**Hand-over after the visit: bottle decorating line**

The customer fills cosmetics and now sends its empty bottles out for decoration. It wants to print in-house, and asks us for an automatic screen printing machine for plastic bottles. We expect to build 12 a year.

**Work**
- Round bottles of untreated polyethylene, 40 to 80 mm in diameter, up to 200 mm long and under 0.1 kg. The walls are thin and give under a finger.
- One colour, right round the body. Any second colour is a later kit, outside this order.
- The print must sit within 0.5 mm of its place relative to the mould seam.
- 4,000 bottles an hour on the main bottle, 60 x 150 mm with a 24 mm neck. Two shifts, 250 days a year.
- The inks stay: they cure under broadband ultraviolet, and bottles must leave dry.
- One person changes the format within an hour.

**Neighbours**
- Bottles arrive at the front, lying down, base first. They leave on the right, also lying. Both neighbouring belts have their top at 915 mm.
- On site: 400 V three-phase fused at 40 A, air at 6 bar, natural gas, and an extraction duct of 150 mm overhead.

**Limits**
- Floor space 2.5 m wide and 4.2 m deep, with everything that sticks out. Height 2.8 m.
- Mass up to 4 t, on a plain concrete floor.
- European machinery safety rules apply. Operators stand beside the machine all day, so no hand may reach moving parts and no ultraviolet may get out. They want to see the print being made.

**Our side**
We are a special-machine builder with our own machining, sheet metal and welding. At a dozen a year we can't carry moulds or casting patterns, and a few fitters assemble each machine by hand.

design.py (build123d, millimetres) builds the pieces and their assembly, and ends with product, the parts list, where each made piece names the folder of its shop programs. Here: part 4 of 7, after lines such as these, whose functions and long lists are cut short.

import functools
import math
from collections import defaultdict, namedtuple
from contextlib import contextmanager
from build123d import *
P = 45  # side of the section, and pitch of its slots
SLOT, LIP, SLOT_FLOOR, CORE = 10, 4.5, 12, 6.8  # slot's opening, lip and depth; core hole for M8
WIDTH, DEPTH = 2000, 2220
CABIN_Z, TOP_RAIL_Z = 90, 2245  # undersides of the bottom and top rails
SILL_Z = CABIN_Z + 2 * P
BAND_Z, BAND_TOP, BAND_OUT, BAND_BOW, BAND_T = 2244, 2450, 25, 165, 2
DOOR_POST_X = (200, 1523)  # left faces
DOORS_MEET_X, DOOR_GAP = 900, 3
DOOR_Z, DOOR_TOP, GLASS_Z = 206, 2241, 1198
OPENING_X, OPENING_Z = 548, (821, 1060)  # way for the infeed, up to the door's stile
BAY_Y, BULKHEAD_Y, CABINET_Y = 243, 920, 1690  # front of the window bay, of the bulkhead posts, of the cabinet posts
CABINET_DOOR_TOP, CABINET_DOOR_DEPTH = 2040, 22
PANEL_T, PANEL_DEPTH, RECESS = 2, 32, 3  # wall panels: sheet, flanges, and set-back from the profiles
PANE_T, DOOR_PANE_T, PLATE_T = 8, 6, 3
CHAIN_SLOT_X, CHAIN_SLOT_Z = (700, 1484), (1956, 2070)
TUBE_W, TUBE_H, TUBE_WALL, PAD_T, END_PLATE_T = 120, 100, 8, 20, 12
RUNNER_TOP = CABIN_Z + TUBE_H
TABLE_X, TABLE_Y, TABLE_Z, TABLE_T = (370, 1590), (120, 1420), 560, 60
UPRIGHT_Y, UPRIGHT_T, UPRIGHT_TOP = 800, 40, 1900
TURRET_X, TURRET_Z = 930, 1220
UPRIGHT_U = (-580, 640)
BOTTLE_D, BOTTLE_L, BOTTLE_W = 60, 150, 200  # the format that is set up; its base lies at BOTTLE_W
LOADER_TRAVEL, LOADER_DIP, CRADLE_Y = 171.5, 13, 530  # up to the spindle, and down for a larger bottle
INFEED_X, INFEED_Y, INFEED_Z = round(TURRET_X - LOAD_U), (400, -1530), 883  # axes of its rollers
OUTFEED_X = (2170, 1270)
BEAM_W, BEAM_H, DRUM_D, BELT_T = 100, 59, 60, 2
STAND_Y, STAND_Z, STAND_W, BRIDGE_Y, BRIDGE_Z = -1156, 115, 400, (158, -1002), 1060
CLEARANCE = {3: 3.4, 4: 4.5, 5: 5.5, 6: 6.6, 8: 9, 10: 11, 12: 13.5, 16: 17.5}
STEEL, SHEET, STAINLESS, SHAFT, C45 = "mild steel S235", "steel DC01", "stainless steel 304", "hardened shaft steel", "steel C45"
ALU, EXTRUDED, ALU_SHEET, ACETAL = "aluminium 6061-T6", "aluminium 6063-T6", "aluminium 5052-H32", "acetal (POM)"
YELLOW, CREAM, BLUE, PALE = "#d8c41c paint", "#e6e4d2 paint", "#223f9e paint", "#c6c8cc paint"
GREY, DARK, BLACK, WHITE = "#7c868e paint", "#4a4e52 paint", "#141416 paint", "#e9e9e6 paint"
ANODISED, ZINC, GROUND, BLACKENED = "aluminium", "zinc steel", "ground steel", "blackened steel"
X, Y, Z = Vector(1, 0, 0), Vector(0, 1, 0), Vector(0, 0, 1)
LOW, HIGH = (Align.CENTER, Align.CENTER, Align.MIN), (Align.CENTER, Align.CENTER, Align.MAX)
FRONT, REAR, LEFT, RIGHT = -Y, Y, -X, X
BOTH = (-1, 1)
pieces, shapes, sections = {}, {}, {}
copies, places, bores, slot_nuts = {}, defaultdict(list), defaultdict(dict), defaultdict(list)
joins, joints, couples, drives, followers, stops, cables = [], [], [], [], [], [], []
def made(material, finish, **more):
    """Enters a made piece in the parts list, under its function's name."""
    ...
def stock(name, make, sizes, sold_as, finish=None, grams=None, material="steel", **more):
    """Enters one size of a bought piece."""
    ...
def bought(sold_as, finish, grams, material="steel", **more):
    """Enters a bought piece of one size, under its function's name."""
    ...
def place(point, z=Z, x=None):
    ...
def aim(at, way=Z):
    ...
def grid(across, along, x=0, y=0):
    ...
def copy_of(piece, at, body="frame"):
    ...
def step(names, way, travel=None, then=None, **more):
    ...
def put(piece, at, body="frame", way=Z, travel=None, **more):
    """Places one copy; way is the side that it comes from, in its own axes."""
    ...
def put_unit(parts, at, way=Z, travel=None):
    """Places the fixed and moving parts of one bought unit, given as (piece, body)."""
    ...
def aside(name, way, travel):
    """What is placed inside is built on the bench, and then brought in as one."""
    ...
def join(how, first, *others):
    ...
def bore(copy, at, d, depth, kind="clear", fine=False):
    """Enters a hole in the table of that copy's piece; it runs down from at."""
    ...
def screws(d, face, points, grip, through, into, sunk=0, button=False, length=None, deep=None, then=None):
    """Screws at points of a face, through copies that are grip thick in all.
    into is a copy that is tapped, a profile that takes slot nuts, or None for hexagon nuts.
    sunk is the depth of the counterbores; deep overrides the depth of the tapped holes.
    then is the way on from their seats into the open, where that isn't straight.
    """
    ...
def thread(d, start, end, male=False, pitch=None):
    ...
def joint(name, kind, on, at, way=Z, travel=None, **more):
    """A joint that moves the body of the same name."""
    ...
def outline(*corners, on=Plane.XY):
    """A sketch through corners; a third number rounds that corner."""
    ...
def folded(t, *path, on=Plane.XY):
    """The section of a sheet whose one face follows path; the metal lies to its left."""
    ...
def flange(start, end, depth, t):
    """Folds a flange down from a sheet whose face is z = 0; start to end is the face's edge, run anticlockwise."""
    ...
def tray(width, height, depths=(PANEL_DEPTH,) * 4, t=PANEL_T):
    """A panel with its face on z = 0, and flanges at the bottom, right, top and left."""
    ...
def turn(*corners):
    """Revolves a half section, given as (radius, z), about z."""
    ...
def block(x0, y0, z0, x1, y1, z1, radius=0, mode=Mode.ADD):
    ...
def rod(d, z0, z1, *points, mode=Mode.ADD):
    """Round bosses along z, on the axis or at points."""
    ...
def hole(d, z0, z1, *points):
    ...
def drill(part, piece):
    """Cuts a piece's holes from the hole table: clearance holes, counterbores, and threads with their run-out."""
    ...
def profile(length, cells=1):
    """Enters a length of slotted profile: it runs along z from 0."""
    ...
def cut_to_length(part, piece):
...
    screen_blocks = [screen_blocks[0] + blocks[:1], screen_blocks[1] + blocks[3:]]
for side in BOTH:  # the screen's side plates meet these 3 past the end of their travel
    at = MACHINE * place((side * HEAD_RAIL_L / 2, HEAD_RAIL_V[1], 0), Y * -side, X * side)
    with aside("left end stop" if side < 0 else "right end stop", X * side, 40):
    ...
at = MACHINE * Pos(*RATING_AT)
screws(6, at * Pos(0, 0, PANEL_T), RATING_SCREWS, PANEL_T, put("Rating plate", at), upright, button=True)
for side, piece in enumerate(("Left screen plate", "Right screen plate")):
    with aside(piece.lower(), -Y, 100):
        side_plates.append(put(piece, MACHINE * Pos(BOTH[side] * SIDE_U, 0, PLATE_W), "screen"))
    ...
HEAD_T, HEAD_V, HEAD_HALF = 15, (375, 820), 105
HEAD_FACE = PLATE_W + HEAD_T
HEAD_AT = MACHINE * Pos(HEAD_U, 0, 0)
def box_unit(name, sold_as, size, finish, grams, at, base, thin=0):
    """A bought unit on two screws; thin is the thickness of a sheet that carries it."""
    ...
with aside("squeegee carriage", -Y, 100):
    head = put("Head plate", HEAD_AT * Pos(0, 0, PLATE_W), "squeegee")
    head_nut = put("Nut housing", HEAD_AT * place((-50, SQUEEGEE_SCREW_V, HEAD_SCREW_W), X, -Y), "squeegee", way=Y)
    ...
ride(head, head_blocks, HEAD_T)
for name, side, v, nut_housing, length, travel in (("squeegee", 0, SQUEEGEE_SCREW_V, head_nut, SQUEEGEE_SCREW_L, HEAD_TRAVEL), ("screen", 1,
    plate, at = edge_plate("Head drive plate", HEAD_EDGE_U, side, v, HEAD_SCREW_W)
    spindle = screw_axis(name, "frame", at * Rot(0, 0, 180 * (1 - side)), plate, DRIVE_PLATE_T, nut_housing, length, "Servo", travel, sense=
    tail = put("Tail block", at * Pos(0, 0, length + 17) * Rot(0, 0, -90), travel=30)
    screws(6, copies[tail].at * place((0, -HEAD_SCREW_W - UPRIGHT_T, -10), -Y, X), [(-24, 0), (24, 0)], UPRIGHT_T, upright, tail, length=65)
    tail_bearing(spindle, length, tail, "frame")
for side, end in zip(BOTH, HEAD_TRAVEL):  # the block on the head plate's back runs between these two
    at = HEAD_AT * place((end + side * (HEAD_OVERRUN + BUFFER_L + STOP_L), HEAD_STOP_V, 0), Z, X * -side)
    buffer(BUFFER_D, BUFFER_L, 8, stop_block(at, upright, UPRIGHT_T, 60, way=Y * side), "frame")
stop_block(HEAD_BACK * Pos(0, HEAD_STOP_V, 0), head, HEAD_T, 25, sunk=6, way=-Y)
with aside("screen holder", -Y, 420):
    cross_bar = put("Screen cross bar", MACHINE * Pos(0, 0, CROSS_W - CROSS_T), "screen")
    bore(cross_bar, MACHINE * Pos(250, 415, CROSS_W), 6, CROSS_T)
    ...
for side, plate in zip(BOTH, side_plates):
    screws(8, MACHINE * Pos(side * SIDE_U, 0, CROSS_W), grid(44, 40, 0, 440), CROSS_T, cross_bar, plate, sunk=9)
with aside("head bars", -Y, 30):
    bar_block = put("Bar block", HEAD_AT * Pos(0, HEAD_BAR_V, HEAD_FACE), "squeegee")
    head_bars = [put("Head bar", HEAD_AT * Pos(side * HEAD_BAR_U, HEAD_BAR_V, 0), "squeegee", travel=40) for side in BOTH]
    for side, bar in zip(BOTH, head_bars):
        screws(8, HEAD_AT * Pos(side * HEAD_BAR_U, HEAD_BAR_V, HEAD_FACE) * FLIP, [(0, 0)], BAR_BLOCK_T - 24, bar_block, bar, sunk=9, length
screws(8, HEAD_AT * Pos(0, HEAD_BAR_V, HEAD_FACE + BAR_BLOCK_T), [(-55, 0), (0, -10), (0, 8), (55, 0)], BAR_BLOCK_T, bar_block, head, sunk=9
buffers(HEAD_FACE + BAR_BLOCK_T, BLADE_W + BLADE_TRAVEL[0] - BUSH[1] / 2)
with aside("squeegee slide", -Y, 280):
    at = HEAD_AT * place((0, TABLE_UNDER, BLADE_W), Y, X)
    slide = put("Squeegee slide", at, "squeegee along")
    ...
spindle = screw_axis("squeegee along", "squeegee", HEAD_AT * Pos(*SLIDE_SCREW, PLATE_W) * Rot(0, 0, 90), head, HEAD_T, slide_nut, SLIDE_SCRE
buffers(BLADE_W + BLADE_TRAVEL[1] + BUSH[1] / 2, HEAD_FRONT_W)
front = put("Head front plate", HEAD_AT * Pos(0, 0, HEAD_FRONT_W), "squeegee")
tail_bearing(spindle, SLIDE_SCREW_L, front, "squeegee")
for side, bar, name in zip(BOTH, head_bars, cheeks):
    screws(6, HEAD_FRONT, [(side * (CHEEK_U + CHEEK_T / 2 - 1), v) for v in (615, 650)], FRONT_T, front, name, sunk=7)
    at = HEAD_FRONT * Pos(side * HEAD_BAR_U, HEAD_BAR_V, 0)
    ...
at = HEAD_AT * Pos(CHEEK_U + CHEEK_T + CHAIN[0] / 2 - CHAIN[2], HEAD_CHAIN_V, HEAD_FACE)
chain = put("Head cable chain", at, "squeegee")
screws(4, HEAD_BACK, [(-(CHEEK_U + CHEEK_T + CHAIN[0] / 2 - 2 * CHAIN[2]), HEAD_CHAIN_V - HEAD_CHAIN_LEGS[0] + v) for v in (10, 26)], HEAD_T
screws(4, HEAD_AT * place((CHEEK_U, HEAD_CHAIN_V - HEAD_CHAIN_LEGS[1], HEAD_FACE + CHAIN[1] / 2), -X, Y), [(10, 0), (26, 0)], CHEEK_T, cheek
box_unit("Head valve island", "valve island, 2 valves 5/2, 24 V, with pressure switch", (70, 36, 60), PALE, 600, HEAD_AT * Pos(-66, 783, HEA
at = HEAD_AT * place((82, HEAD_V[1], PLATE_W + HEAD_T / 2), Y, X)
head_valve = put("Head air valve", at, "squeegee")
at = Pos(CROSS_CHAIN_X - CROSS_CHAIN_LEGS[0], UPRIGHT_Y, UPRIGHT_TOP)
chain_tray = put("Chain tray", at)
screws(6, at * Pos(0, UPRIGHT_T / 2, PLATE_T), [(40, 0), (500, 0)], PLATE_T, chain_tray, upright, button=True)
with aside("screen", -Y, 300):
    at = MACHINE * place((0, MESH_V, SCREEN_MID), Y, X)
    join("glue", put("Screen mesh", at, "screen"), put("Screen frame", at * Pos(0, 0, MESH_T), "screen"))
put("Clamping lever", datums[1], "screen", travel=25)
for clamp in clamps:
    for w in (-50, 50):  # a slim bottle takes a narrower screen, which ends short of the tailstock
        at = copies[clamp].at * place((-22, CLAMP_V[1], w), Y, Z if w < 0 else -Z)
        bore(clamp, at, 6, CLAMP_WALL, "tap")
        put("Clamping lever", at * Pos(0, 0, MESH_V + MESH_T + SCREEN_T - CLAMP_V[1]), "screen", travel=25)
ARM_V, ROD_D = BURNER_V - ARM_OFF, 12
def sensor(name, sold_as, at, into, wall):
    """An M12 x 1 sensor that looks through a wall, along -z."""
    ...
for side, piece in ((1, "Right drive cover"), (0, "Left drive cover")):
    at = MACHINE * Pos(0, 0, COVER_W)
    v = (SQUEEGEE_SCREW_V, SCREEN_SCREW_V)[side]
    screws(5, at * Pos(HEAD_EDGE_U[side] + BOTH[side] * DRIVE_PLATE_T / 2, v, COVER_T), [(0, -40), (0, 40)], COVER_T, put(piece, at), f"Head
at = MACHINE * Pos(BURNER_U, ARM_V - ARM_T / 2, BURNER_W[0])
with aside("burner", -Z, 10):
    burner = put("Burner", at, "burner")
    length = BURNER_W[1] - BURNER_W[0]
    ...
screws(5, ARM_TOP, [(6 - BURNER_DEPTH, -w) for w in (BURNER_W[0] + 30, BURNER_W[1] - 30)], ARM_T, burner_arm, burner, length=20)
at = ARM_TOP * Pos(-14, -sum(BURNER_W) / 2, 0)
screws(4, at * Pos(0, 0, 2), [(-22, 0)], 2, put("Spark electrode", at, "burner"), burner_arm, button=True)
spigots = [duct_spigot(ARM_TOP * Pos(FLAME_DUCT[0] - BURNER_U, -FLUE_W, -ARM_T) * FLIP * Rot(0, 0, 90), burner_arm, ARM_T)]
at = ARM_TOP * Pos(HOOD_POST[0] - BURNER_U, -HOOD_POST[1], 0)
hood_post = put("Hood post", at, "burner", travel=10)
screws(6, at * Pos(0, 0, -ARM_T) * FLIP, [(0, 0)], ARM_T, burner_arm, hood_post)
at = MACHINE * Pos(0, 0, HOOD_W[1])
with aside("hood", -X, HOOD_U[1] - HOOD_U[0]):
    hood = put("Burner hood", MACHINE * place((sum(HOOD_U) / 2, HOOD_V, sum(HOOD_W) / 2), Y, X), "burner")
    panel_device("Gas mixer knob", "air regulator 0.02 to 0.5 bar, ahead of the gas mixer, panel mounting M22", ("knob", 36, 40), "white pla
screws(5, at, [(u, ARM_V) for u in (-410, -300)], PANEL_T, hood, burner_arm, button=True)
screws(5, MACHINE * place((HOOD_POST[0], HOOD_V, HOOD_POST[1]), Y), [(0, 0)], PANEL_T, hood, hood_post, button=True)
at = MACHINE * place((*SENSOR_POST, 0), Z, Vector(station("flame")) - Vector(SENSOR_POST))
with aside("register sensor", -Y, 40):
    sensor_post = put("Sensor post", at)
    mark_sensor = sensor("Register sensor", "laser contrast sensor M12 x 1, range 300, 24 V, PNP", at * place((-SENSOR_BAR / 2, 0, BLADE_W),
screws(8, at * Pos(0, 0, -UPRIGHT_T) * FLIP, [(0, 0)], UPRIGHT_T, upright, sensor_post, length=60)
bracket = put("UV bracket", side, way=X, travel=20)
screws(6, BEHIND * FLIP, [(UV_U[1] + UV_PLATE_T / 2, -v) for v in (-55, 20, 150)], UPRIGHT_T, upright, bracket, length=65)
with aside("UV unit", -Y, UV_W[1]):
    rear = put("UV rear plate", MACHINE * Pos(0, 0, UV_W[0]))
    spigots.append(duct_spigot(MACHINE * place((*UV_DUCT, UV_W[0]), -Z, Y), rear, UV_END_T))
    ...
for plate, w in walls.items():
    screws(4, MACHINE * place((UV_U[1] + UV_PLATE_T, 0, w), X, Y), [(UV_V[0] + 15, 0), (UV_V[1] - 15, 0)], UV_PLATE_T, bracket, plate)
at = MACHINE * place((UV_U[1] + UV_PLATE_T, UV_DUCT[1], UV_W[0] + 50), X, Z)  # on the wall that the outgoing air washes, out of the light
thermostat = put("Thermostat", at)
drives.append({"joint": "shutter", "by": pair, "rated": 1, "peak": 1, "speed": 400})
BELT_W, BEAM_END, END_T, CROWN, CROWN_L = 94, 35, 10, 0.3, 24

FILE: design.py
ROLLER_PLATES = {"Roller plate": (180, (80, 140)), "Short roller plate": (110, (55, 90))}  # reach from the roller's axis, and places of its screws
CAP_T, CAP_SCREWS = 5, [(-23, 0), (23, 0)]
GEAR_T, GEAR_RPM, GEAR_TORQUE = 50, 280, 2.6
INFEED_L, OUTFEED_L = INFEED_Y[0] - INFEED_Y[1], OUTFEED_X[0] - OUTFEED_X[1]
BELT_TOP, BEAM_SIDE = INFEED_Z + DRUM_D / 2 + BELT_T, (BEAM_W + P) / 2
GUIDE_Y, GUIDE_GAP, GUIDE_Z, GUIDE_W, ROD_X = (430, -1475), BOTTLE_D + 4, BELT_TOP + 7, 25, 46
BRIDGE_WIDE, BRIDGE_LOW, BRIDGE_SCREW = 65, 850, 20
NEST_Y, NEST_Z, NEST_W, NEST_POST_Y = (436, 602), BELT_TOP - 20, 100, 462
RAMP_X, RAMP_Z, RAMP_W, RAMP_POST_X = (1080, 1150, 1232), (975, 920), 72, 1190
NEST_STOP_Y = NEST_Y[1] - 14
GATE_Y, GATE_Z, WIDE_PIECE_Y, SIDE_PIECE_Y = NEST_STOP_Y - 4 * BOTTLE_L + 8, 955, (-60, 120), (-1115, -840)
OUTFEED_POST_X, OUTFEED_GUIDE_X, OUTFEED_GUIDE_Z, OUTFEED_GUIDE_LIP, GUIDE_SPACER = 1545, (1240, 2120), (848, 946), 32, 52
# Guards. The infeed's hood and pane shut the door's opening against arms and ultraviolet, but for a tunnel of the bottle's size.
# The queue fills that tunnel, and a light barrier stops the machine when it is empty. The outfeed's mouth is 90 high, and over 850 from all that can crush.
TUNNEL_Y, TUNNEL_HALF, TUNNEL_Z = (30, 430), GUIDE_GAP / 2 + PLATE_T + 0.5 + PANEL_T, (GUIDE_Z + 9, BELT_TOP + BOTTLE_D + 4 + PANEL_T)
TUNNEL_POSTS, BARRIER_Y, BARRIER_Z, BARRIER_T = grid(48, 40, INFEED_X, BRIDGE_Y[0]), 230, GUIDE_Z + GUIDE_W + 7, 14
GUARD_X, GUARD_Z, SLEEVE_L, GUARD_RIM = (OPENING_X - 48, DOORS_MEET_X - DOOR_GAP - P - 5), (790, OPENING_Z[1] + 20), 13, 6
GUARD_Y = (RECESS + PANEL_T + 4.5, BRIDGE_Y[0] - P / 2 - SLEEVE_L - PANEL_T)  # from just behind the door's panel to its plate
GUARD_PANE_Z, GUARD_SCREW_Z, GUARD_TUBES = (GUIDE_Z + PLATE_T + 1, GUARD_Z[1] - 6), (810, 835), [(x, 885) for x in (527, 562)]
OUT_TUNNEL_X, OUT_TUNNEL_Z, OUT_TUNNEL_LAP = (1620, OUTFEED_GUIDE_X[1]), (838, BELT_TOP + 92), (876, 880)
OUT_TUNNEL_Y = (CRADLE_Y - BEAM_W / 2 - P - GUIDE_SPACER - 2 * PANEL_T, CRADLE_Y + BEAM_W / 2 + P + 2 * PANEL_T)
GEAR_MOTOR = f"worm gear motor 90 W, 400 V, {GEAR_RPM} rpm, {GEAR_TORQUE} N m, hollow shaft 15 with clamp hub, with encoder"


@profile(BELT_TOP - TABLE_Z)
def make_infeed_post():
    with BuildPart() as part:
        cut_to_length(part, "Infeed post")
    return part.part


@profile(BELT_TOP - 12 - TABLE_Z, cells=2)
def make_outfeed_post():
    with BuildPart() as part:
        cut_to_length(part, "Outfeed post")
    return part.part


@profile(NEST_Z - TABLE_Z)
def make_short_post():
    with BuildPart() as part:
        cut_to_length(part, "Short post")
    return part.part


@profile(WIDE_PIECE_Y[1] - WIDE_PIECE_Y[0], cells=2)
def make_wide_side_piece():
    with BuildPart() as part:
        cut_to_length(part, "Wide side piece")
    return part.part


@profile(INFEED_L - 2 * BEAM_END, cells="belt")
def make_infeed_beam():
    with BuildPart() as part:
        cut_to_length(part, "Infeed beam")
    return part.part


@profile(OUTFEED_L - 2 * BEAM_END, cells="belt")
def make_outfeed_beam():
    with BuildPart() as part:
        cut_to_length(part, "Outfeed beam")
    return part.part


def drum(stub):
    """A crowned belt roller on two journals; stub is what stands out for a gear motor."""
    r, j, half, seat = DRUM_D / 2, (JOURNAL + JOURNAL_FIT) / 2, BEAM_W / 2 - 2, BEAM_W / 2 + END_T - BEARING_T
    ends = (-seat - BEARING_T + 0.5 - stub, seat + BEARING_T - 0.5)
    slip = j - JOURNAL_FIT  # the stub slides into the motor's hub
    end = [(slip, ends[0] + 0.5), (slip, -seat - BEARING_T), (j, 0.5 - seat - BEARING_T)] if stub else [(j, ends[0] + 0.5)]
    turn((0, ends[0]), (j - 0.5, ends[0]), *end, (j, -seat), (9.5, -seat), (9.5, -half), (r - CROWN - 0.5, -half), (r - CROWN, 0.5 - half), (r, CROWN_L - half),
         (r, half - CROWN_L), (r - CROWN, half - 0.5), (r - CROWN - 0.5, half), (9.5, half), (9.5, seat), (j, seat), (j, ends[1] - 0.5), (j - 0.5, ends[1]), (0, ends[1]))


@made(C45, "bright steel")
def make_drive_roller():
    with BuildPart() as part:
        drum(GEAR_T - 10)
    return part.part


@made(C45, "bright steel")
def make_idler_roller():
    with BuildPart() as part:
        drum(0)
    return part.part


def roller_plate(part, piece):
    r, (length, points) = BEAM_H / 2, ROLLER_PLATES[piece]
    extrude(outline((-r - 5, -r, r - 2), (length, -r), (length, r), (-r - 5, r, r - 2)), amount=END_T)
    hole(BEARING_D, 0, END_T)
    with BuildSketch() as slots:  # to tension and track the belt
        with Locations(*[(x, 0) for x in points]):
            SlotCenterToCenter(10, CLEARANCE[8])
    extrude(slots.sketch, amount=END_T, mode=Mode.SUBTRACT)
    drill(part, piece)


@made(ALU, ANODISED)
def make_roller_plate():
    with BuildPart() as part:
        roller_plate(part, "Roller plate")
    return part.part


@made(ALU, ANODISED)
def make_short_roller_plate():
    """At the outfeed's idler: it leaves 76 for a key between the tension block and the post."""
    with BuildPart() as part:
        roller_plate(part, "Short roller plate")
    return part.part


@made(STEEL, BLACKENED)
def make_bearing_cap():
    with BuildPart() as part:
        with BuildSketch():
            Circle(21)
            SlotOverall(60, 16)
            Circle(12, mode=Mode.SUBTRACT)  # it bears on the outer ring only
        extrude(amount=CAP_T)
        drill(part, "Bearing cap")
    return part.part


@made(ALU, ANODISED)
def make_tension_block():
    with BuildPart() as part:
        block(0, -16, 0, 32, 16, END_T + 4, 3)
        drill(part, "Tension block")
    return part.part


def make_belt(length):
    with BuildPart() as part:
        with BuildSketch(Plane.YZ):
            with Locations((0, length / 2)):
                SlotCenterToCenter(length, DRUM_D + 2 * BELT_T, 90)
                SlotCenterToCenter(length, DRUM_D, 90, mode=Mode.SUBTRACT)
        extrude(amount=BELT_W / 2, both=True)
    return part.part


@bought(GEAR_MOTOR, GREY, 3400, "aluminium")
def make_gear_motor_case():
    with BuildPart() as part:
        block(-33, -62, 0, 33, 30, GEAR_T, 6)
        with Locations(Location((0, -62, GEAR_T - 10), (90, 0, 0))):
            Cylinder(38, 140, align=LOW)
        block(-25, -160, GEAR_T, 25, -100, GEAR_T + 52, 4)  # terminal box
        hole(24.2, 0, GEAR_T - 3)
        drill(part, "Gear motor case")
    return part.part


@bought(GEAR_MOTOR, GROUND, 100)
def make_gear_motor_shaft():
    with BuildPart() as part:
        rod(24, 1, GEAR_T - 4)
        hole(JOURNAL, 0, GEAR_T)
    return part.part


@made(STAINLESS, "stainless steel")
def make_bottle_guide():
    with BuildPart() as part:
        extrude(folded(PLATE_T, (0, GUIDE_W), (0, 0), (GUIDE_W, 0)), amount=(GUIDE_Y[0] - GUIDE_Y[1]) / 2, both=True)
    return part.part


@made(STAINLESS, "stainless steel")
def make_guide_rod():
    with BuildPart() as part:
        rod(ROD_D, GUIDE_Z + PLATE_T, BRIDGE_Z - PLATE_T)
        drill(part, "Guide rod")
    return part.part


def bridge(part, piece):
    half = BEAM_W / 2 + P + PLATE_T
    extrude(folded(PLATE_T, (half, BRIDGE_LOW), (half, BRIDGE_Z), (-half, BRIDGE_Z), (-half, BRIDGE_LOW)), amount=BRIDGE_WIDE / 2, both=True)
    drill(part, piece)


@made(STAINLESS, "stainless steel")
def make_guide_bridge():
    with BuildPart() as part:
        bridge(part, "Guide bridge")
    return part.part


@made(STAINLESS, "stainless steel")
def make_deduster_bridge():
    with BuildPart() as part:
        bridge(part, "Deduster bridge")
    return part.part


@bought("ionising air nozzle 24 V, M12, with bottle-mouth sensor", "#3f8f9a plastic", 60, "PA6", threads=[thread(12, (0, 0, 0), (0, 0, -18), True)])
def make_ionising_nozzle():
    with BuildPart() as part:
        turn((0, -45), (2, -45), (5, -30), (5, -18), (6, -18), (6, 0), (10, 0), (10, 30), (4, 30), (4, 38), (0, 38))
    return part.part


@made(STAINLESS, "stainless steel")
def make_gate_bracket():
    with BuildPart() as part:
        extrude(folded(PLATE_T, (0, GATE_Z - INFEED_Z - P / 2 + 20), (0, 0), (P + 12, 0)), amount=22, both=True)
        drill(part, "Gate bracket")
    return part.part


@made(ACETAL, "white plastic")
def make_bottle_nest():
    near, far = [y - CRADLE_Y for y in NEST_Y]
    with BuildPart() as part:
        block(-NEST_W / 2, near, 0, NEST_W / 2, far, 45)
        block(-GUIDE_GAP / 2, near - 10, BELT_TOP - NEST_Z, GUIDE_GAP / 2, NEST_STOP_Y - CRADLE_Y, 45, 8, Mode.SUBTRACT)
        block(-GUIDE_GAP / 2, -CRADLE_L / 2 - 5, 0, GUIDE_GAP / 2, CRADLE_L / 2 + 5, 45, 8, Mode.SUBTRACT)  # the cradle rises here
        drill(part, "Bottle nest")
    return part.part


@made(STAINLESS, "stainless steel")
def make_unloading_ramp():
    """The cradle sinks between its walls, and the bottle rolls down their edges."""
    (x0, x1, x2), (high, low) = [x - RAMP_POST_X for x in RAMP_X], [z - NEST_Z for z in RAMP_Z]
    with BuildPart() as part:
        extrude(folded(PANEL_T, (-RAMP_W / 2, high), (-RAMP_W / 2, 0), (RAMP_W / 2, 0), (RAMP_W / 2, high), on=Plane.YZ.offset(x0)), amount=x2 - x0)
        extrude(outline((x0, high), (x0, high - 20), (x1, 10), (x1, 0), (x2, 0), (x2, low), on=Plane.XZ), amount=RAMP_W, both=True, mode=Mode.INTERSECT)
        drill(part, "Unloading ramp")
    return part.part


@made(STAINLESS, "stainless steel")
def make_outfeed_guide():
    low, high = OUTFEED_GUIDE_Z
    with BuildPart() as part:
        extrude(folded(PANEL_T, (0, low), (0, high), (-OUTFEED_GUIDE_LIP, high), on=Plane.YZ), amount=OUTFEED_GUIDE_X[1] - OUTFEED_GUIDE_X[0])
        drill(part, "Outfeed guide")
    return part.part


@made(STAINLESS, "stainless steel")
def make_outfeed_tunnel():
    """Its foot lies on the front guide's lip, and its rear wall behind the rear guide."""
    (front, rear), top, foot = OUT_TUNNEL_Y, OUT_TUNNEL_Z[1], OUTFEED_GUIDE_Z[1] + PANEL_T
    path = ((rear, OUT_TUNNEL_LAP[1]), (rear, top), (front + PANEL_T, top), (front + PANEL_T, foot), (front + 2 * PANEL_T - OUTFEED_GUIDE_LIP, foot))
    with BuildPart() as part:
        extrude(folded(PANEL_T, *path, on=Plane.YZ), amount=OUT_TUNNEL_X[1] - OUT_TUNNEL_X[0])
        drill(part, "Outfeed tunnel")
    return part.part


@made(STAINLESS, "stainless steel")
def make_outfeed_tray():
    (front, rear), low, high = OUT_TUNNEL_Y, OUT_TUNNEL_Z[0], OUT_TUNNEL_LAP[0]
    with BuildPart() as part:
        extrude(folded(PANEL_T, (front, high), (front, low), (rear, low), (rear, high), on=Plane.YZ), amount=OUT_TUNNEL_X[1] - OUT_TUNNEL_X[0])
        drill(part, "Outfeed tray")
    return part.part


@made(SHEET, DARK)
def make_infeed_tunnel():
    low, high = TUNNEL_Z
    with BuildPart() as part:
        extrude(folded(PANEL_T, (TUNNEL_HALF, low), (TUNNEL_HALF, high), (-TUNNEL_HALF, high), (-TUNNEL_HALF, low)), amount=TUNNEL_Y[1] - TUNNEL_Y[0])
        drill(part, "Infeed tunnel")
    return part.part


@made(STAINLESS, "stainless steel")
def make_tunnel_post():
    with BuildPart() as part:
        rod(ROD_D, TUNNEL_Z[1], BRIDGE_Z - PLATE_T)
        drill(part, "Tunnel post")
    return part.part


@bought("safety fork light barrier 76, two channels, 24 V", "#e0c818 plastic", 120, "PA6")
def make_queue_barrier():
    half, low = TUNNEL_HALF + 0.5, BARRIER_Z - 8 - TUNNEL_Z[1]
    with BuildPart() as part:
        block(-half - BARRIER_T, -8, low, half + BARRIER_T, 8, BARRIER_T, 2)
        block(-half, -8, low, half, 8, 0, mode=Mode.SUBTRACT)
        drill(part, "Queue barrier")
    return part.part


@made(SHEET, DARK)
def make_infeed_guard_plate():
    """It comes down over the conveyor; x and y are the cabin's x and z."""
    (left, right), (low, high), half = GUARD_X, GUARD_Z, GUIDE_GAP / 2 + GUIDE_W + 1
    with BuildPart() as part:
        block(left - GUARD_RIM, low, -PANEL_T, right + GUARD_RIM, high + GUARD_RIM, 0, 4)
        block(INFEED_X - half, low, -PANEL_T, INFEED_X + half, GUARD_PANE_Z[0], 0, mode=Mode.SUBTRACT)
        block(INFEED_X - TUNNEL_HALF - 1, low, -PANEL_T, INFEED_X + TUNNEL_HALF + 1, TUNNEL_Z[1], 0, mode=Mode.SUBTRACT)
        block(left + 32, GUARD_PANE_Z[0] + 18, -PANEL_T, right - 32, high - 22, 0, 4, Mode.SUBTRACT)  # window
        drill(part, "Infeed guard plate")
    return part.part


@made(SHEET, DARK)
def make_infeed_guard_hood():
    (left, right), (low, high) = GUARD_X, GUARD_Z
    with BuildPart() as part:
        extrude(folded(PANEL_T, (right, low), (right, high), (left, high), (left, low)), amount=GUARD_Y[1] - GUARD_Y[0])
    return part.part


@made(SHEET, DARK)
def make_infeed_guard_floor():
    (front, rear), top = GUARD_Y, INFEED_Z - DRUM_D / 2 - BELT_T - 4
    with BuildPart() as part:
        extrude(folded(PANEL_T, (front, GUARD_Z[0]), (rear, GUARD_Z[0]), (rear, top), on=Plane.YZ.offset(GUARD_X[0] + 2 * PANEL_T)), amount=GUARD_X[1] - GUARD_X[0] - 4 * PANEL_T)
        drill(part, "Infeed guard floor")
    return part.part


@made("PC", "clear")
def make_infeed_guard_pane():
    """Like the windows, it passes no ultraviolet."""
    with BuildPart() as part:
        block(GUARD_X[0] + 6, GUARD_PANE_Z[0], 0, GUARD_X[1] - 6, GUARD_PANE_Z[1], DOOR_PANE_T, 4)
        block(INFEED_X - TUNNEL_HALF - 1, GUARD_Z[0], 0, INFEED_X + TUNNEL_HALF + 1, TUNNEL_Z[1] + 1, DOOR_PANE_T, 4, Mode.SUBTRACT)
        drill(part, "Infeed guard pane")
    return part.part


def make_end_cap(cells):
    with BuildPart() as part:
        block(-P / 2, -cells * P / 2, 0, P / 2, cells * P / 2, 4, 3)
        for k in range(cells):  # a second peg only keeps it from turning
            rod(CORE - k, -10, 0, (0, P * (k - (cells - 1) / 2)))
    return part.part

def end_cap(name, far):
    cells, length = sections[copies[name].piece]
    piece = stock(f"End cap 45x{cells * P}", make_end_cap, (cells,), f"profile end cap 45 x {cells * P}, with a ribbed peg", "black plastic", 7 * cells, "PA6")
    join("press", name, put(piece, copies[name].at * (Pos(0, 0, length) if far else FLIP)))


def conveyor(name, piece, at, length, idler_plate="Roller plate"):
    """From its drive roller at the origin along z. Gives its beam, and the seat of its gear motor on the side -x."""
    bodies, rollers, driven = (f"{name} belt", f"{name} idler"), [], None
    with aside(f"{name} conveyor", Z, 75):
        beam = put(piece, at * Pos(0, 0, BEAM_END))
        for end, body in enumerate(bodies):
            rollers.append(put(("Drive roller", "Idler roller")[end], at * place((0, 0, end * length), X, Z), body, travel=130))
            joint(body, "hinge", "frame", copies[rollers[-1]].at)
        belt = put(stock(f"Conveyor belt {length}", make_belt, (length,), f"endless conveyor belt, PU, {BELT_W} x {BELT_T}", "#d9d9e2 rubber", round(0.45 * length), "rubber"), at, in_place="wound")
        for end, side in [(end, side) for end in (0, 1) for side in BOTH]:
            inside = at * place((side * BEAM_W / 2, 0, end * length), X * side, Z * -BOTH[end])
            face = inside * Pos(0, 0, END_T)
            plate = put(idler_plate if end else "Roller plate", inside)
            plate_l, points = ROLLER_PLATES[copies[plate].piece]
            screws(8, face, [(x, 0) for x in points], END_T, plate, beam, button=True)
            outer, inner = bearing("6002", face * Pos(0, 0, -BEARING_T), "frame", bodies[end], travel=60)
            join("press", rollers[end], inner)
            if (end, side) == (0, -1):
                driven = (plate, face, rollers[0])
            else:
                screws(5, face * Pos(0, 0, CAP_T), CAP_SCREWS, CAP_T, put("Bearing cap", face), plate, button=True, length=12)
            if end:
                jack = put("Tension block", inside * Pos(plate_l + 12, 0, 0))
                screws(6, copies[jack].at * Pos(0, 0, END_T + 4), [(22, 0)], END_T + 4, jack, beam, sunk=7, button=True)
                for y in (-10, 10):
                    bore(jack, inside * place((plate_l + 44, y, END_T / 2 + 1), X), CLEARANCE[5], 20)
                    bore(jack, inside * place((plate_l + 12, y, END_T / 2 + 1), -X), 5, 14, "tap")
                    set_screw(5, 35, inside * place((plate_l, y, END_T / 2 + 1), X), jack)
    couples.append({"follows": bodies[1], "drive": bodies[0], "between": rollers[::-1], "belt": belt})
    return beam, driven


def gear_motor(plate, face, roller):
    body = copies[roller].body
    pair = put_unit([("Gear motor case", "frame"), ("Gear motor shaft", body)], face, travel=GEAR_T)
    screws(5, face * Pos(0, 0, GEAR_T), CAP_SCREWS, GEAR_T, pair[0], plate, sunk=GEAR_T - 13, length=20)
    join("clamp", roller, pair[1])
    drives.append({"joint": body, "by": pair, "rated": GEAR_TORQUE, "peak": 2 * GEAR_TORQUE, "speed": 6 * GEAR_RPM})
    plugs[body] = [("frame", face * Pos(x, -130, GEAR_T + 52)) for x in (-10, 10)]


def table_post(piece, x, y, turned=0):
    post, cells = put(piece, Pos(x, y, TABLE_Z) * Rot(0, 0, turned), travel=20), sections[piece][0]
    screws(8, UNDER_TABLE, [(y, x + P * (k - (cells - 1) / 2)) for k in range(cells)], TABLE_T, table, post, length=TABLE_T + 20)
    return post


def beside(name, beam, point, out, thick=P):
    """One screw through a profile that lies against a conveyor's beam."""
    screws(8, place(point, out), [(0, 0)], thick, name, beam, sunk=SLOT_FLOOR * (thick == P))


nest_post, ramp_post = table_post("Short post", INFEED_X, NEST_POST_Y), table_post("Short post", RAMP_POST_X, CRADLE_Y)
nest = put("Bottle nest", Pos(INFEED_X, CRADLE_Y, NEST_Z), travel=50)
screws(8, Pos(INFEED_X, NEST_POST_Y, BELT_TOP), [(0, 0)], BELT_TOP - NEST_Z, nest, nest_post, sunk=9)
photocell = sensor("Photocell", "diffuse photocell M12 x 1, 24 V, PNP", place((INFEED_X - NEST_W / 2, NEST_Y[1] - 28, BELT_TOP + 14), -X), nest, (NEST_W - GUIDE_GAP) / 2)
ramp = put("Unloading ramp", Pos(RAMP_POST_X, CRADLE_Y, NEST_Z), travel=50)
screws(8, Pos(RAMP_POST_X, CRADLE_Y, NEST_Z + PANEL_T), [(0, 0)], PANEL_T, ramp, ramp_post, button=True, length=20)

posts = [table_post("Outfeed post", OUTFEED_POST_X, CRADLE_Y + side * BEAM_SIDE, 90 * side) for side in BOTH]
outfeed, outfeed_seat = conveyor("outfeed", "Outfeed beam", place((OUTFEED_X[0], CRADLE_Y, INFEED_Z), -X, -Y), OUTFEED_L, "Short roller plate")
outfeed_guides, sleeve = [], stock("Spacer sleeve", make_ring, (20, CLEARANCE[6], SLEEVE_L), f"aluminium spacer sleeve 20 x {SLEEVE_L}, for M6", ANODISED, 9, "aluminium")
for side, post in zip(BOTH, posts):
    for x in (OUTFEED_POST_X - P / 2, OUTFEED_POST_X + P / 2):
        beside(post, outfeed, (x, CRADLE_Y + side * (BEAM_W / 2 + P), INFEED_Z), Y * side)
    end_cap(post, True)
    # The bottle rolls between the front guide's face and the rear guide's lip; sleeves set them 212 apart, for the longest one
    y, off = CRADLE_Y + side * (BEAM_W / 2 + P), GUIDE_SPACER * (side < 0)
    at, points = place((OUTFEED_POST_X, y, OUTFEED_GUIDE_Z[0] + 12), Y * side, X), [(-P / 2, 0), (P / 2, 0)]
    for z in range(0, off, SLEEVE_L):
        step([copy_of(sleeve, at * Pos(*point, z)) for point in points], aim(at), 20)
    strip = put("Outfeed guide", Pos(OUTFEED_GUIDE_X[0], y - off + PANEL_T * (side > 0), 0), travel=120)
    screws(6, at * Pos(0, 0, off + PANEL_T), points, off + PANEL_T, strip, post, button=not off)
    outfeed_guides.append(strip)
at, points = Pos(OUT_TUNNEL_X[0], 0, 0), [(OUT_TUNNEL_X[0] + 30, 0), (OUT_TUNNEL_X[1] - 30, 0)]
drip_tray = put("Outfeed tray", at, way=-Z, travel=50)
for side, y, strip in zip(BOTH, OUT_TUNNEL_Y, outfeed_guides):
    screws(5, place((0, y, OUT_TUNNEL_LAP[0] - 14), Y * side, X), points, 2 * PANEL_T, [drip_tray, strip], None, button=True)
tunnel = put("Outfeed tunnel", at, travel=80)
screws(5, Pos(0, OUT_TUNNEL_Y[0] - 16, OUTFEED_GUIDE_Z[1] + PANEL_T), points, 2 * PANEL_T, [tunnel, outfeed_guides[0]], None, button=True)
screws(5, place((0, OUT_TUNNEL_Y[1], OUT_TUNNEL_LAP[1] + 22), Y, X), points, 2 * PANEL_T, [tunnel, outfeed_guides[1]], None, button=True)

inner_posts, guide_rods = [table_post("Infeed post", INFEED_X + side * BEAM_SIDE, BRIDGE_Y[0], 90 - 90 * side) for side in BOTH], []
infeed, infeed_seat = conveyor("infeed", "Infeed beam", place((INFEED_X, INFEED_Y[0], INFEED_Z), -Y, X), INFEED_L)
gear_motor(*infeed_seat)
for side, post in zip(BOTH, inner_posts):
    beside(post, infeed, (INFEED_X + side * (BEAM_W / 2 + P), BRIDGE_Y[0], INFEED_Z), X * side)
    end_cap(post, True)
with aside("guides with tunnel", FRONT, 300):
    for side in BOTH:
        with aside("left guide" if side < 0 else "right guide", X * side, 30):
            angle = put("Bottle guide", place((INFEED_X + side * GUIDE_GAP / 2, sum(GUIDE_Y) / 2, GUIDE_Z), -Y * side, X * side))
            guide_rods.append([put("Guide rod", Pos(INFEED_X + side * ROD_X, y, 0)) for y in BRIDGE_Y])
            join("weld", angle, *guide_rods[-1])
    with aside("infeed tunnel", Z, 150):
        tunnel = put("Infeed tunnel", place((INFEED_X, TUNNEL_Y[1], 0), -Y, X))
        bore(tunnel, Pos(INFEED_X, BRIDGE_Y[0], TUNNEL_Z[1]), 16, PANEL_T)  # for the deduster's jet
        tunnel_posts = [put("Tunnel post", Pos(*point, 0), travel=10) for point in TUNNEL_POSTS]
        for post, point in zip(tunnel_posts, TUNNEL_POSTS):
            screws(5, Pos(*point, TUNNEL_Z[1] - PANEL_T) * FLIP, [(0, 0)], PANEL_T, tunnel, post, button=True)
        at = Pos(INFEED_X, BARRIER_Y, TUNNEL_Z[1])
        barrier = put("Queue barrier", at)
        screws(4, at * Pos(0, 0, -PANEL_T) * FLIP, [(-20, 0), (20, 0)], PANEL_T, tunnel, barrier, button=True)
        for side in BOTH:  # the beam meets body and neck alike
            bore(tunnel, place((INFEED_X + side * TUNNEL_HALF, BARRIER_Y, BARRIER_Z), X * side), 5, PANEL_T)
wide = bring("Wide side piece", place((INFEED_X - BEAM_W / 2 - P, WIDE_PIECE_Y[0], INFEED_Z), Y, Z), LEFT)
for y in (WIDE_PIECE_Y[0] + 30, WIDE_PIECE_Y[1] - 100):
    beside(wide, infeed, (INFEED_X - BEAM_W / 2 - 2 * P, y, INFEED_Z), -X, 2 * P)
end_cap(wide, False)
at = place((INFEED_X - BEAM_SIDE - P, GATE_Y, INFEED_Z + P / 2), -Y, X)
gate_bracket = put("Gate bracket", at, way=Y)
screws(6, at * place((P, PLATE_T, 0), Y, Z), [(-11, 0), (11, 0)], PLATE_T, gate_bracket, wide, button=True)
at = at * place((PLATE_T, GATE_Z - INFEED_Z - P / 2, 0), X, Z)
gate = compact_cylinder("gate", "frame", at, way=-Y, newtons=59)  # it lies within reach, so its valve gives it only 1.2 bar
buffer(12, 5, 6, at * Pos(0, 0, CYLINDER_L + 6), "gate")
screws(5, at * Pos(0, 0, -PLATE_T) * FLIP, grid(CYLINDER_HOLES, CYLINDER_HOLES), PLATE_T, gate_bracket, gate[0], length=16)
BRIDGE_AT, BRIDGE_WAY = [place((INFEED_X, y, 0), -Y, X) for y in BRIDGE_Y], BRIDGE_Z - BRIDGE_LOW + 10


def guide_bridge(k, name, carriers, points):
    at = BRIDGE_AT[k]
    for side, carrier, rods in zip(BOTH, carriers, guide_rods):
        screws(6, at * place((side * (BEAM_W / 2 + P + PLATE_T), INFEED_Z, 0), X * side, Y), points, PLATE_T, name, carrier, button=True)
        screws(6, Pos(INFEED_X + side * ROD_X, BRIDGE_Y[k], BRIDGE_Z), [(0, 0)], PLATE_T, name, rods[k], length=20)
        for x in (ROD_X - 10, ROD_X + 10):  # for bottles of 40 and 80
            bore(name, Pos(INFEED_X + side * x, BRIDGE_Y[k], BRIDGE_Z), CLEARANCE[6], PLATE_T)


at = place((0, GUARD_Y[1], 0), FRONT, X)
with aside("infeed guard", Z, GUARD_Z[1] - GUARD_Z[0]):
    guard_plate = put("Infeed guard plate", at)
    join("weld", guard_plate, put("Infeed guard hood", at))
    points = [(x, z) for x in (GUARD_X[0] + 18, GUARD_X[1] - 18) for z in (GUARD_PANE_Z[0] + 14, GUARD_PANE_Z[1] - 34)]
    screws(5, at * Pos(0, 0, DOOR_PANE_T), points, DOOR_PANE_T + PANEL_T, [put("Infeed guard pane", at, travel=GUARD_Y[1]), guard_plate], None, button=True, length=20)
guard_floor = put("Infeed guard floor", Pos(), way=-Z, travel=70)
for side, post in zip(BOTH, inner_posts):
    points = [(INFEED_X + side * BEAM_SIDE, z) for z in GUARD_SCREW_Z]
    step([copy_of(sleeve, at * Pos(*point, -PANEL_T - SLEEVE_L)) for point in points], X * side, 60)
    screws(6, at * Pos(0, 0, PANEL_T), points, 2 * PANEL_T + SLEEVE_L, [guard_floor, guard_plate], post)
with aside("deduster", Z, BRIDGE_WAY):
    deduster, at = put("Deduster bridge", BRIDGE_AT[0]), Pos(INFEED_X, BRIDGE_Y[0], BRIDGE_Z)
    bore(deduster, at, 12.5, PLATE_T)
    nozzle = put("Ionising nozzle", at)
    put(stock("Nut M12", make_nut, (12,), "ISO4032 M12"), at * Pos(0, 0, -PLATE_T) * FLIP, travel=45)
guide_bridge(0, deduster, inner_posts, [(-BRIDGE_SCREW, 0), (BRIDGE_SCREW, 0)])
for post, point in zip(tunnel_posts, TUNNEL_POSTS):
    screws(5, Pos(*point, BRIDGE_Z), [(0, 0)], PLATE_T, deduster, post, button=True)

TABLE_UNITS = {
    "shutter": (("Shutter valve", "solenoid valve 3/2 G1/8, normally vented, 24 V 8 W", (70, 40, 50), PALE, 250), (1380, 400)),
    "gate": (("Gate valve", "solenoid valve 5/2 G1/8, 24 V, with a sealed pressure reducer 1.2 bar and a relief valve 1.4 bar", (70, 50, 70), PALE, 450), (1100, 400)),
    "flame": (("Flame air valve", "proportional air regulator G1/4, 0 to 0.5 bar, 24 V, set by 0 to 10 V", (70, 50, 90), PALE, 400), (470, 400)),
    "valves": (("Valve island", "valve island, 7 valves 5/2 with spring return, 24 V", (170, 90, 70), PALE, 1900), (1100, 215)),
    "air": (("Air unit", "filter, regulator and dump valve G1/2, 24 V, with pressure switch", (130, 70, 150), PALE, 1800), (1380, 215)),
    "gas": (("Gas train", "gas train with two safety valves 24 V 8 W, zero governor, non-return valve and venturi mixer", (120, 70, 110), "brass", 3200), (470, 620))}
for unit, point in TABLE_UNITS.values():
    box_unit(*unit, Pos(*point, TABLE_Z), table)


# ---------------------------------------------------------------- cabin frame

SPAN = WIDTH - 2 * P
POST_L, WALL_H = BAND_TOP - BAND_T - CABIN_Z, TOP_RAIL_Z - SILL_Z
REAR_POST_X = CABINET_DOOR_DEPTH + P / 2
REAR_SPAN = WIDTH - 2 * REAR_POST_X - P
BULKHEAD_Z = (RUNNER_TOP + P, TOP_RAIL_Z - P - 10)  # between its two rails
STRIP_W, CONTROL_W = DOOR_POST_X[0] - P, WIDTH - 2 * P - DOOR_POST_X[1]
SILL_H = 23


@profile(POST_L)
def make_corner_post():
    with BuildPart() as part:
        cut_to_length(part, "Corner post")
    return part.part


@profile(POST_L)
def make_cabinet_post():
    with BuildPart() as part:
        cut_to_length(part, "Cabinet post")
    return part.part


@profile(POST_L)
def make_rear_post():
    with BuildPart() as part:
        cut_to_length(part, "Rear post")
    return part.part


@profile(SPAN, cells=2)
def make_front_rail():
    with BuildPart() as part:
        cut_to_length(part, "Front rail")
    return part.part


@profile(CABINET_Y - P, cells=2)
def make_side_rail():
    with BuildPart() as part:
        cut_to_length(part, "Side rail")
    return part.part


@profile(REAR_SPAN, cells=2)
def make_rear_rail():
    with BuildPart() as part:
        cut_to_length(part, "Rear rail")
    return part.part


@profile(SPAN, cells=2)
def make_cabinet_top_rail():
    with BuildPart() as part:
        cut_to_length(part, "Cabinet top rail")
    return part.part


@profile(WALL_H)
def make_door_post():
    with BuildPart() as part:
        cut_to_length(part, "Door post")
    return part.part


@profile(WALL_H)
def make_bulkhead_post():
    with BuildPart() as part:
        cut_to_length(part, "Bulkhead post")
    return part.part


@profile(SPAN)
def make_bulkhead_rail():
    with BuildPart() as part:
        cut_to_length(part, "Bulkhead rail")
    return part.part


@profile(SPAN)
def make_cabinet_bottom_rail():
    with BuildPart() as part:
        cut_to_length(part, "Cabinet bottom rail")
    return part.part


@profile(TOP_RAIL_Z - BULKHEAD_Z[0])
def make_cabinet_mullion():
    with BuildPart() as part:
        cut_to_length(part, "Cabinet mullion")
    return part.part


@profile(STRIP_W)
def make_strip_sill():
    with BuildPart() as part:
        cut_to_length(part, "Strip sill")
    return part.part


@profile(CONTROL_W)
def make_control_sill():
    with BuildPart() as part:
        cut_to_length(part, "Control sill")
    return part.part


@made(EXTRUDED, ANODISED)
def make_door_sill():
    with BuildPart() as part:
        block(-P / 2, 0, 0, P / 2, SILL_H, DOOR_POST_X[1] - DOOR_POST_X[0] - P)
        block(3 - P / 2, 3, 0, P / 2 - 3, SILL_H, DOOR_POST_X[1], mode=Mode.SUBTRACT)
        drill(part, "Door sill")
    return part.part


def between(rail, first, last, thick=P, core=0):
    butt(rail, False, first, thick, core)
    butt(rail, True, last, thick, core)


RAIL_Z = (CABIN_Z + P, TOP_RAIL_Z + P)
SIDE_X = (P / 2, WIDTH - P / 2)
OVER = Rot(0, 0, 180)  # a top rail is a bottom rail rolled over
front_rails = [bring("Front rail", along_x(P, P / 2, RAIL_Z[0]), -Y)]
rear_rails = [bring("Rear rail", along_x(REAR_POST_X + P / 2, DEPTH - P / 2, RAIL_Z[0]), Y)]
for plate, rail in zip(end_plates, (front_rails + rear_rails) * 2):
    screws(8, copies[plate].at * Rot(0, 180, 0), grid(170, P, 0, RAIL_Z[0] - CABIN_Z - TUBE_H / 2), END_PLATE_T, plate, rail, button=True)
bulkhead_rails = [bring("Bulkhead rail", along_x(P, BULKHEAD_Y + P / 2, RUNNER_TOP + P / 2), -X)]
cabinet_rails = [bring("Cabinet bottom rail", along_x(P, CABINET_Y + P / 2, RUNNER_TOP + P / 2), Z)]
corner_posts, cabinet_posts, rear_posts, bulkhead_posts, side_rails = [], [], [], [], []
for side, x in enumerate(SIDE_X):
    out = X * BOTH[side]
    corner_posts.append(bring("Corner post", Pos(x, P / 2, CABIN_Z), out))
    butt(front_rails[0], side, corner_posts[-1], core=1)
    cabinet_posts.append(bring("Cabinet post", Pos(x, CABINET_Y + P / 2, CABIN_Z), out))
    butt(cabinet_rails[0], side, cabinet_posts[-1])
    rear_posts.append(bring("Rear post", Pos(abs(side * WIDTH - REAR_POST_X), DEPTH - P / 2, CABIN_Z) * Rot(0, 0, 180 * side), out))
    butt(rear_rails[0], side, rear_posts[-1], core=1)
    side_rails.append([bring("Side rail", at, out) for at in (along_y(x, P, RAIL_Z[0]), along_y(x, P, RAIL_Z[1]) * OVER)])
    for rail in side_rails[-1]:
        between(rail, corner_posts[-1], cabinet_posts[-1], core=-1)
    bulkhead_posts.append(bring("Bulkhead post", Pos(x, BULKHEAD_Y + P / 2, SILL_Z) * Rot(0, 0, 180 * side), out))
    between(bulkhead_posts[-1], *side_rails[-1], thick=2 * P)
    butt(bulkhead_rails[0], side, bulkhead_posts[-1])

bulkhead_rails.append(bring("Bulkhead rail", along_x(P, BULKHEAD_Y + P / 2, BULKHEAD_Z[1] + P / 2), Z))
between(bulkhead_rails[1], *bulkhead_posts)
front_rails.append(bring("Front rail", along_x(P, P / 2, RAIL_Z[1]) * OVER, -Y))
between(front_rails[1], *corner_posts, core=1)
cabinet_rails.append(bring("Cabinet top rail", along_x(P, CABINET_Y + P / 2, RAIL_Z[1]) * OVER, Z))
between(cabinet_rails[1], *cabinet_posts, core=1)
rear_rails.append(bring("Rear rail", along_x(REAR_POST_X + P / 2, DEPTH - P / 2, RAIL_Z[1]) * OVER, Y))
between(rear_rails[1], *rear_posts, core=1)
door_posts = [bring("Door post", Pos(x + P / 2, P / 2, SILL_Z), -Y) for x in DOOR_POST_X]
for post in door_posts:
    between(post, *front_rails, thick=2 * P)
mullion = bring("Cabinet mullion", Pos(WIDTH / 2, CABINET_Y + P / 2, BULKHEAD_Z[0]), Y)
butt(mullion, False, cabinet_rails[0])
butt(mullion, True, cabinet_rails[1], 2 * P)
for piece, x, length in (("Strip sill", P, STRIP_W), ("Control sill", DOOR_POST_X[1] + P, CONTROL_W)):
    sill = bring(piece, along_x(x, P / 2, SILL_Z + P / 2), -Y)
    screws(8, Pos(x, P / 2, SILL_Z + P), [(40, 0), (length - 40, 0)], P, sill, front_rails[0], sunk=SLOT_FLOOR)
sill = bring("Door sill", along_x(DOOR_POST_X[0] + P, P / 2, SILL_Z), -Y)
screws(6, Pos(0, P / 2, SILL_Z + 3), [(x, 0) for x in (350, DOORS_MEET_X, 1420)], 3, sill, front_rails[0], button=True, then=Z * 60)


# ---------------------------------------------------------------- bulkhead and panels

WING_W = (TURRET_X + UPRIGHT_U[0] - P - 2, WIDTH - P - TURRET_X - UPRIGHT_U[1] - 22)
WING_H = BULKHEAD_Z[1] - BULKHEAD_Z[0] - 2
HEADER_X = (P + WING_W[0], WIDTH - P - WING_W[1])
HEADER_Z = (UPRIGHT_TOP + 8, BULKHEAD_Z[1])
DUCT_Z, WING_HOLE_Z = 1745, (1850, 1540, 420)  # cable ways through the bulkhead
WIRE_DUCT_L, WIRE_DUCT = 290, 60
PANEL_H = WALL_H - 2
BAY_W, BAY_H = BULKHEAD_Y - BAY_Y, GLASS_Z - SILL_Z - 1
PANE_W, PANE_H = BAY_W - 4, TOP_RAIL_Z - GLASS_Z - 4
OUTFEED_OPENING = (OUT_TUNNEL_Y[0] - 5, OUT_TUNNEL_Z[0] - 5, OUT_TUNNEL_Y[1] + 5, OUT_TUNNEL_Z[1] + 5)  # y0, z0, y1, z1
OUTFEED_LEADS = [(y, 750) for y in (790, 740)]
ROOF_Z, ROOF_W = RAIL_Z[1] + P + PANEL_T, (CABINET_Y - P) / 2 - 1
EXHAUST, EXHAUST_D = (1350, 1250), 150
FILLER_H, CABINET_W = TOP_RAIL_Z - CABINET_DOOR_TOP - 5, DEPTH - CABINET_Y - P
MOUNT_W, MOUNT_H, MOUNT_T = (SPAN - P) / 2, TOP_RAIL_Z - BULKHEAD_Z[0] - 2, 5
CABLE_WAY_Z, CABLE_WAY, WING_HOLE_D = (1620, 1070, 400), (800, 70, 20), 80  # long, high and corner radius
SERVICE_SCREW_Z = (300, 1230, 2160)
SCREW_IN = P / 2 - RECESS  # from a panel's face to the slots beside it


def wall(point, out):
    """A panel's place: its z points out of the wall, its y up."""
    return place(point, out, Z.cross(out))


def flange_screws(panel, way, edge, points, into, t=PANEL_T, inset=SCREW_IN):
    """Screws from inside a panel through the flange that lies edge from its middle, toward way."""
    way = Vector(way)
    face = copies[panel].at * place(way * (edge - t) - Z * inset, -way, Y if way.X else X)
    into, behind = (None, [into]) if into and copies[into].piece not in sections else (into, [])
    then = None if behind and len(points) == 1 else aim(copies[panel].at, -way * 60 - Z * 80)
    screws(6, face, [(s, 0) for s in points], t + PANEL_T * len(behind), [panel, *behind], into, button=True, then=then)


def spread(length, count=3):
    return [(length / 2 - 90) * (2 * k / (count - 1) - 1) for k in range(count)]


def wing(part, piece, width):
    tray(width, WING_H)
    hole(WING_HOLE_D, -PANEL_T, 0, *[(0, z - sum(BULKHEAD_Z) / 2) for z in WING_HOLE_Z])
    drill(part, piece)


@made(SHEET, WHITE)
def make_left_bulkhead():
    with BuildPart() as part:
        wing(part, "Left bulkhead", WING_W[0])
    return part.part


@made(SHEET, WHITE)
def make_right_bulkhead():
    with BuildPart() as part:
        wing(part, "Right bulkhead", WING_W[1])
    return part.part


@made(SHEET, WHITE)
def make_bulkhead_header():
    x, z = sum(HEADER_X) / 2, sum(HEADER_Z) / 2
    with BuildPart() as part:
        tray(HEADER_X[1] - HEADER_X[0], HEADER_Z[1] - HEADER_Z[0])
        block(CHAIN_SLOT_X[0] - x, CHAIN_SLOT_Z[0] - z, -PANEL_T, CHAIN_SLOT_X[1] - x, CHAIN_SLOT_Z[1] - z, 0, 4, Mode.SUBTRACT)
        drill(part, "Bulkhead header")
    return part.part


@made(SHEET, PALE)
def make_corner_panel():
    with BuildPart() as part:
        tray(BAY_Y - P, PANEL_H, (PANEL_DEPTH, P, PANEL_DEPTH, P))
        drill(part, "Corner panel")
    return part.part


@made(SHEET, PALE)
def make_left_bay_panel():
    with BuildPart() as part:
        tray(BAY_W, BAY_H)
        drill(part, "Left bay panel")
    return part.part


@made(SHEET, PALE)
def make_right_bay_panel():
    y, z = BAY_Y + BAY_W / 2, GLASS_Z - BAY_H / 2
    y0, z0, y1, z1 = OUTFEED_OPENING
    with BuildPart() as part:
        tray(BAY_W, BAY_H)
        block(y0 - y, z0 - z, -PANEL_T, y1 - y, z1 - z, 0, 6, Mode.SUBTRACT)
        block(y0 - OUTFEED_GUIDE_LIP - y, OUTFEED_GUIDE_Z[1] - 12 - z, -PANEL_T, y1 - y, OUTFEED_GUIDE_Z[1] + 8 - z, 0, 3, Mode.SUBTRACT)  # for the front guide's lip
        drill(part, "Right bay panel")
    return part.part


@made(SHEET, PALE)
def make_side_panel():
    with BuildPart() as part:
        tray(CABINET_Y - BULKHEAD_Y - P, PANEL_H)
        drill(part, "Side panel")
    return part.part


@made(SHEET, PALE)
def make_service_cover():
    """Opens the room of the drives from the right; x is the cabin's y, and its tabs pass between the cabinet door's hinges."""
    with BuildPart() as part:
        block(BULKHEAD_Y + 8, SILL_Z - 10, -PANEL_T, CABINET_Y + 8, DOOR_TOP, 0, 4)
        for z in SERVICE_SCREW_Z:
            block(CABINET_Y - 10, z - 30, -PANEL_T, CABINET_Y + P - 8, z + 30, 0, 4)
        drill(part, "Service cover")
    return part.part


@made("PC", "clear")
def make_side_window():
    with BuildPart() as part:
        block(-PANE_W / 2, -PANE_H / 2, -PANE_T, PANE_W / 2, PANE_H / 2, 0, 4)
        drill(part, "Side window")
    return part.part


@bought("sponge rubber strip EPDM 3 x 8, self-adhesive, squeezed to 2", "#c6c8cc rubber", 40, "foam")
def make_window_seal():
    """It shuts the gap in which the pane grows against ultraviolet."""
    with BuildPart() as part:
        block(-BAY_W / 2, (GLASS_Z - TOP_RAIL_Z) / 2, -PANE_T, BAY_W / 2, (TOP_RAIL_Z - GLASS_Z) / 2, 0)
        block(-PANE_W / 2, -PANE_H / 2, -PANE_T, PANE_W / 2, PANE_H / 2, 0, 4, Mode.SUBTRACT)
    return part.part


@made(STAINLESS, "stainless steel")
def make_window_bracket():
    with BuildPart() as part:
        extrude(folded(PANEL_T, (0, 28), (0, 0), (36, 0)), amount=15, both=True)
        drill(part, "Window bracket")
    return part.part


@made(SHEET, PALE)
def make_gauge_strip():
    with BuildPart() as part:
        tray(STRIP_W, PANEL_H - P)
        drill(part, "Gauge strip")
    return part.part


@made(SHEET, PALE)
def make_filler_panel():
    with BuildPart() as part:
        tray(CABINET_W - 2, FILLER_H, (0, PANEL_DEPTH, 0, CABINET_DOOR_DEPTH - 1))
        drill(part, "Filler panel")
    return part.part


def roof_sheet(part, piece):
    """Lies on the side rails, with a flange along its front and rear."""
    x, y = SPAN / 2 - 2, ROOF_W / 2 - 2 * PANEL_T
    block(-WIDTH / 2, -y, -PANEL_T, WIDTH / 2, y, 0)
    for side in BOTH:
        flange((side * x, side * y), (-side * x, side * y), PANEL_DEPTH, PANEL_T)
    drill(part, piece)


@made(SHEET, PALE)
def make_front_roof():
    with BuildPart() as part:
        roof_sheet(part, "Front roof")
    return part.part


@made(SHEET, PALE)
def make_rear_roof():
    with BuildPart() as part:
        roof_sheet(part, "Rear roof")
    return part.part


@made(SHEET, PALE)
def make_cabinet_roof():
    x, y = REAR_SPAN / 2 - 2, (DEPTH - CABINET_Y) / 2
    with BuildPart() as part:
        block(-x, -y, -PANEL_T, x, y, 0)
        block(-WIDTH / 2, P + 2 - y, -PANEL_T, WIDTH / 2, y - P - 2, 0)
        drill(part, "Cabinet roof")
    return part.part


@made(SHEET, PALE)
def make_cabinet_floor():
    with BuildPart() as part:
        tray(WIDTH - 2 * CABINET_DOOR_DEPTH - 4, CABINET_W - P - 16, t=PLATE_T)
        drill(part, "Cabinet floor")
    return part.part


def mounting_plate(part, piece):
    tray(MOUNT_W, MOUNT_H, t=MOUNT_T)
    with BuildSketch() as ways:
        with Locations(*[(0, z - BULKHEAD_Z[0] - MOUNT_H / 2) for z in CABLE_WAY_Z]):
            RectangleRounded(*CABLE_WAY)
    extrude(ways.sketch, amount=-MOUNT_T, mode=Mode.SUBTRACT)
    drill(part, piece)


@made(STEEL, PALE)
def make_drive_mounting_plate():
    with BuildPart() as part:
        mounting_plate(part, "Drive mounting plate")
    return part.part


@made(STEEL, PALE)
def make_supply_mounting_plate():
    with BuildPart() as part:
        mounting_plate(part, "Supply mounting plate")
    return part.part


@bought("wiring duct 60 x 60, with lid", "#8c9498 plastic", 260, "PVC")
def make_wiring_duct():
    half = WIRE_DUCT / 2
    with BuildPart() as part:
        block(-WIRE_DUCT_L / 2, -half, 0, WIRE_DUCT_L / 2, half, WIRE_DUCT)
        block(-WIRE_DUCT_L / 2, 2 - half, 2, WIRE_DUCT_L / 2, half - 2, WIRE_DUCT - 2, mode=Mode.SUBTRACT)
        hole(16, 2, WIRE_DUCT, (-110, 0), (110, 0))  # for the driver
        drill(part, "Wiring duct")
    return part.part


def make_edge_trim(width, height, radius, t):
    """A rubber channel round an opening in a sheet whose face is z = 0."""
    with BuildPart() as part:
        for grow, top, thick, mode in ((6, 1.5, t + 3, Mode.ADD), (7, 0, t, Mode.SUBTRACT), (0, 0, t, Mode.ADD), (-2, 1.5, t + 3, Mode.SUBTRACT)):
            with BuildSketch(Plane.XY.offset(top)):
                if 2 * radius == height:
                    Circle(radius + grow)
                else:
                    RectangleRounded(width + 2 * grow, height + 2 * grow, radius + grow)
            extrude(amount=-thick, mode=mode)
    return part.part


def edge_trim(at, width, height, radius, t):
    piece = stock(f"Edge trim {width}x{height}", make_edge_trim, (width, height, radius, t), f"edge protection strip EPDM, for sheet {t}", "black rubber", round((width + height) / 10), "rubber EPDM")
    put(piece, at, in_place="wound")


wings = []
for side, piece in enumerate(("Left bulkhead", "Right bulkhead")):
    x = abs(side * WIDTH - P - WING_W[side] / 2)
    with aside(piece.lower(), REAR, 120):
        wings.append(put(piece, wall((x, BULKHEAD_Y + RECESS, sum(BULKHEAD_Z) / 2), FRONT)))
        at = wall((x, BULKHEAD_Y + RECESS, DUCT_Z), FRONT)
        screws(5, at * Pos(0, 0, 2), [(-110, 0), (110, 0)], 2 + PANEL_T, [put("Wiring duct", at), wings[-1]], None, button=True, then=FRONT * 70)
    flange_screws(wings[-1], X * BOTH[side], WING_W[side] / 2, spread(WING_H), bulkhead_posts[side])
    for z in WING_HOLE_Z:
        edge_trim(wall((x, BULKHEAD_Y + RECESS, z), FRONT), WING_HOLE_D, WING_HOLE_D, WING_HOLE_D // 2, PANEL_T)
header = bring("Bulkhead header", wall((sum(HEADER_X) / 2, BULKHEAD_Y + RECESS, sum(HEADER_Z) / 2), FRONT), FRONT)
flange_screws(header, Y, (HEADER_Z[1] - HEADER_Z[0]) / 2, spread(HEADER_X[1] - HEADER_X[0]), bulkhead_rails[1])
for side, panel in enumerate(wings):
    flange_screws(header, X * BOTH[side], (HEADER_X[1] - HEADER_X[0]) / 2, [-60], panel)
at = HEAD_AT * place((0, HEAD_V[1], HEAD_FACE), Y, X)
driver_bar = put("Chain driver", at, "squeegee", way=Y)
screws(6, at * Pos(0, HEAD_T / 2, 8), [(-18, 0), (18, 0)], 8, driver_bar, head)
DRIVER_TOP = TURRET_Z + HEAD_V[1] + 8
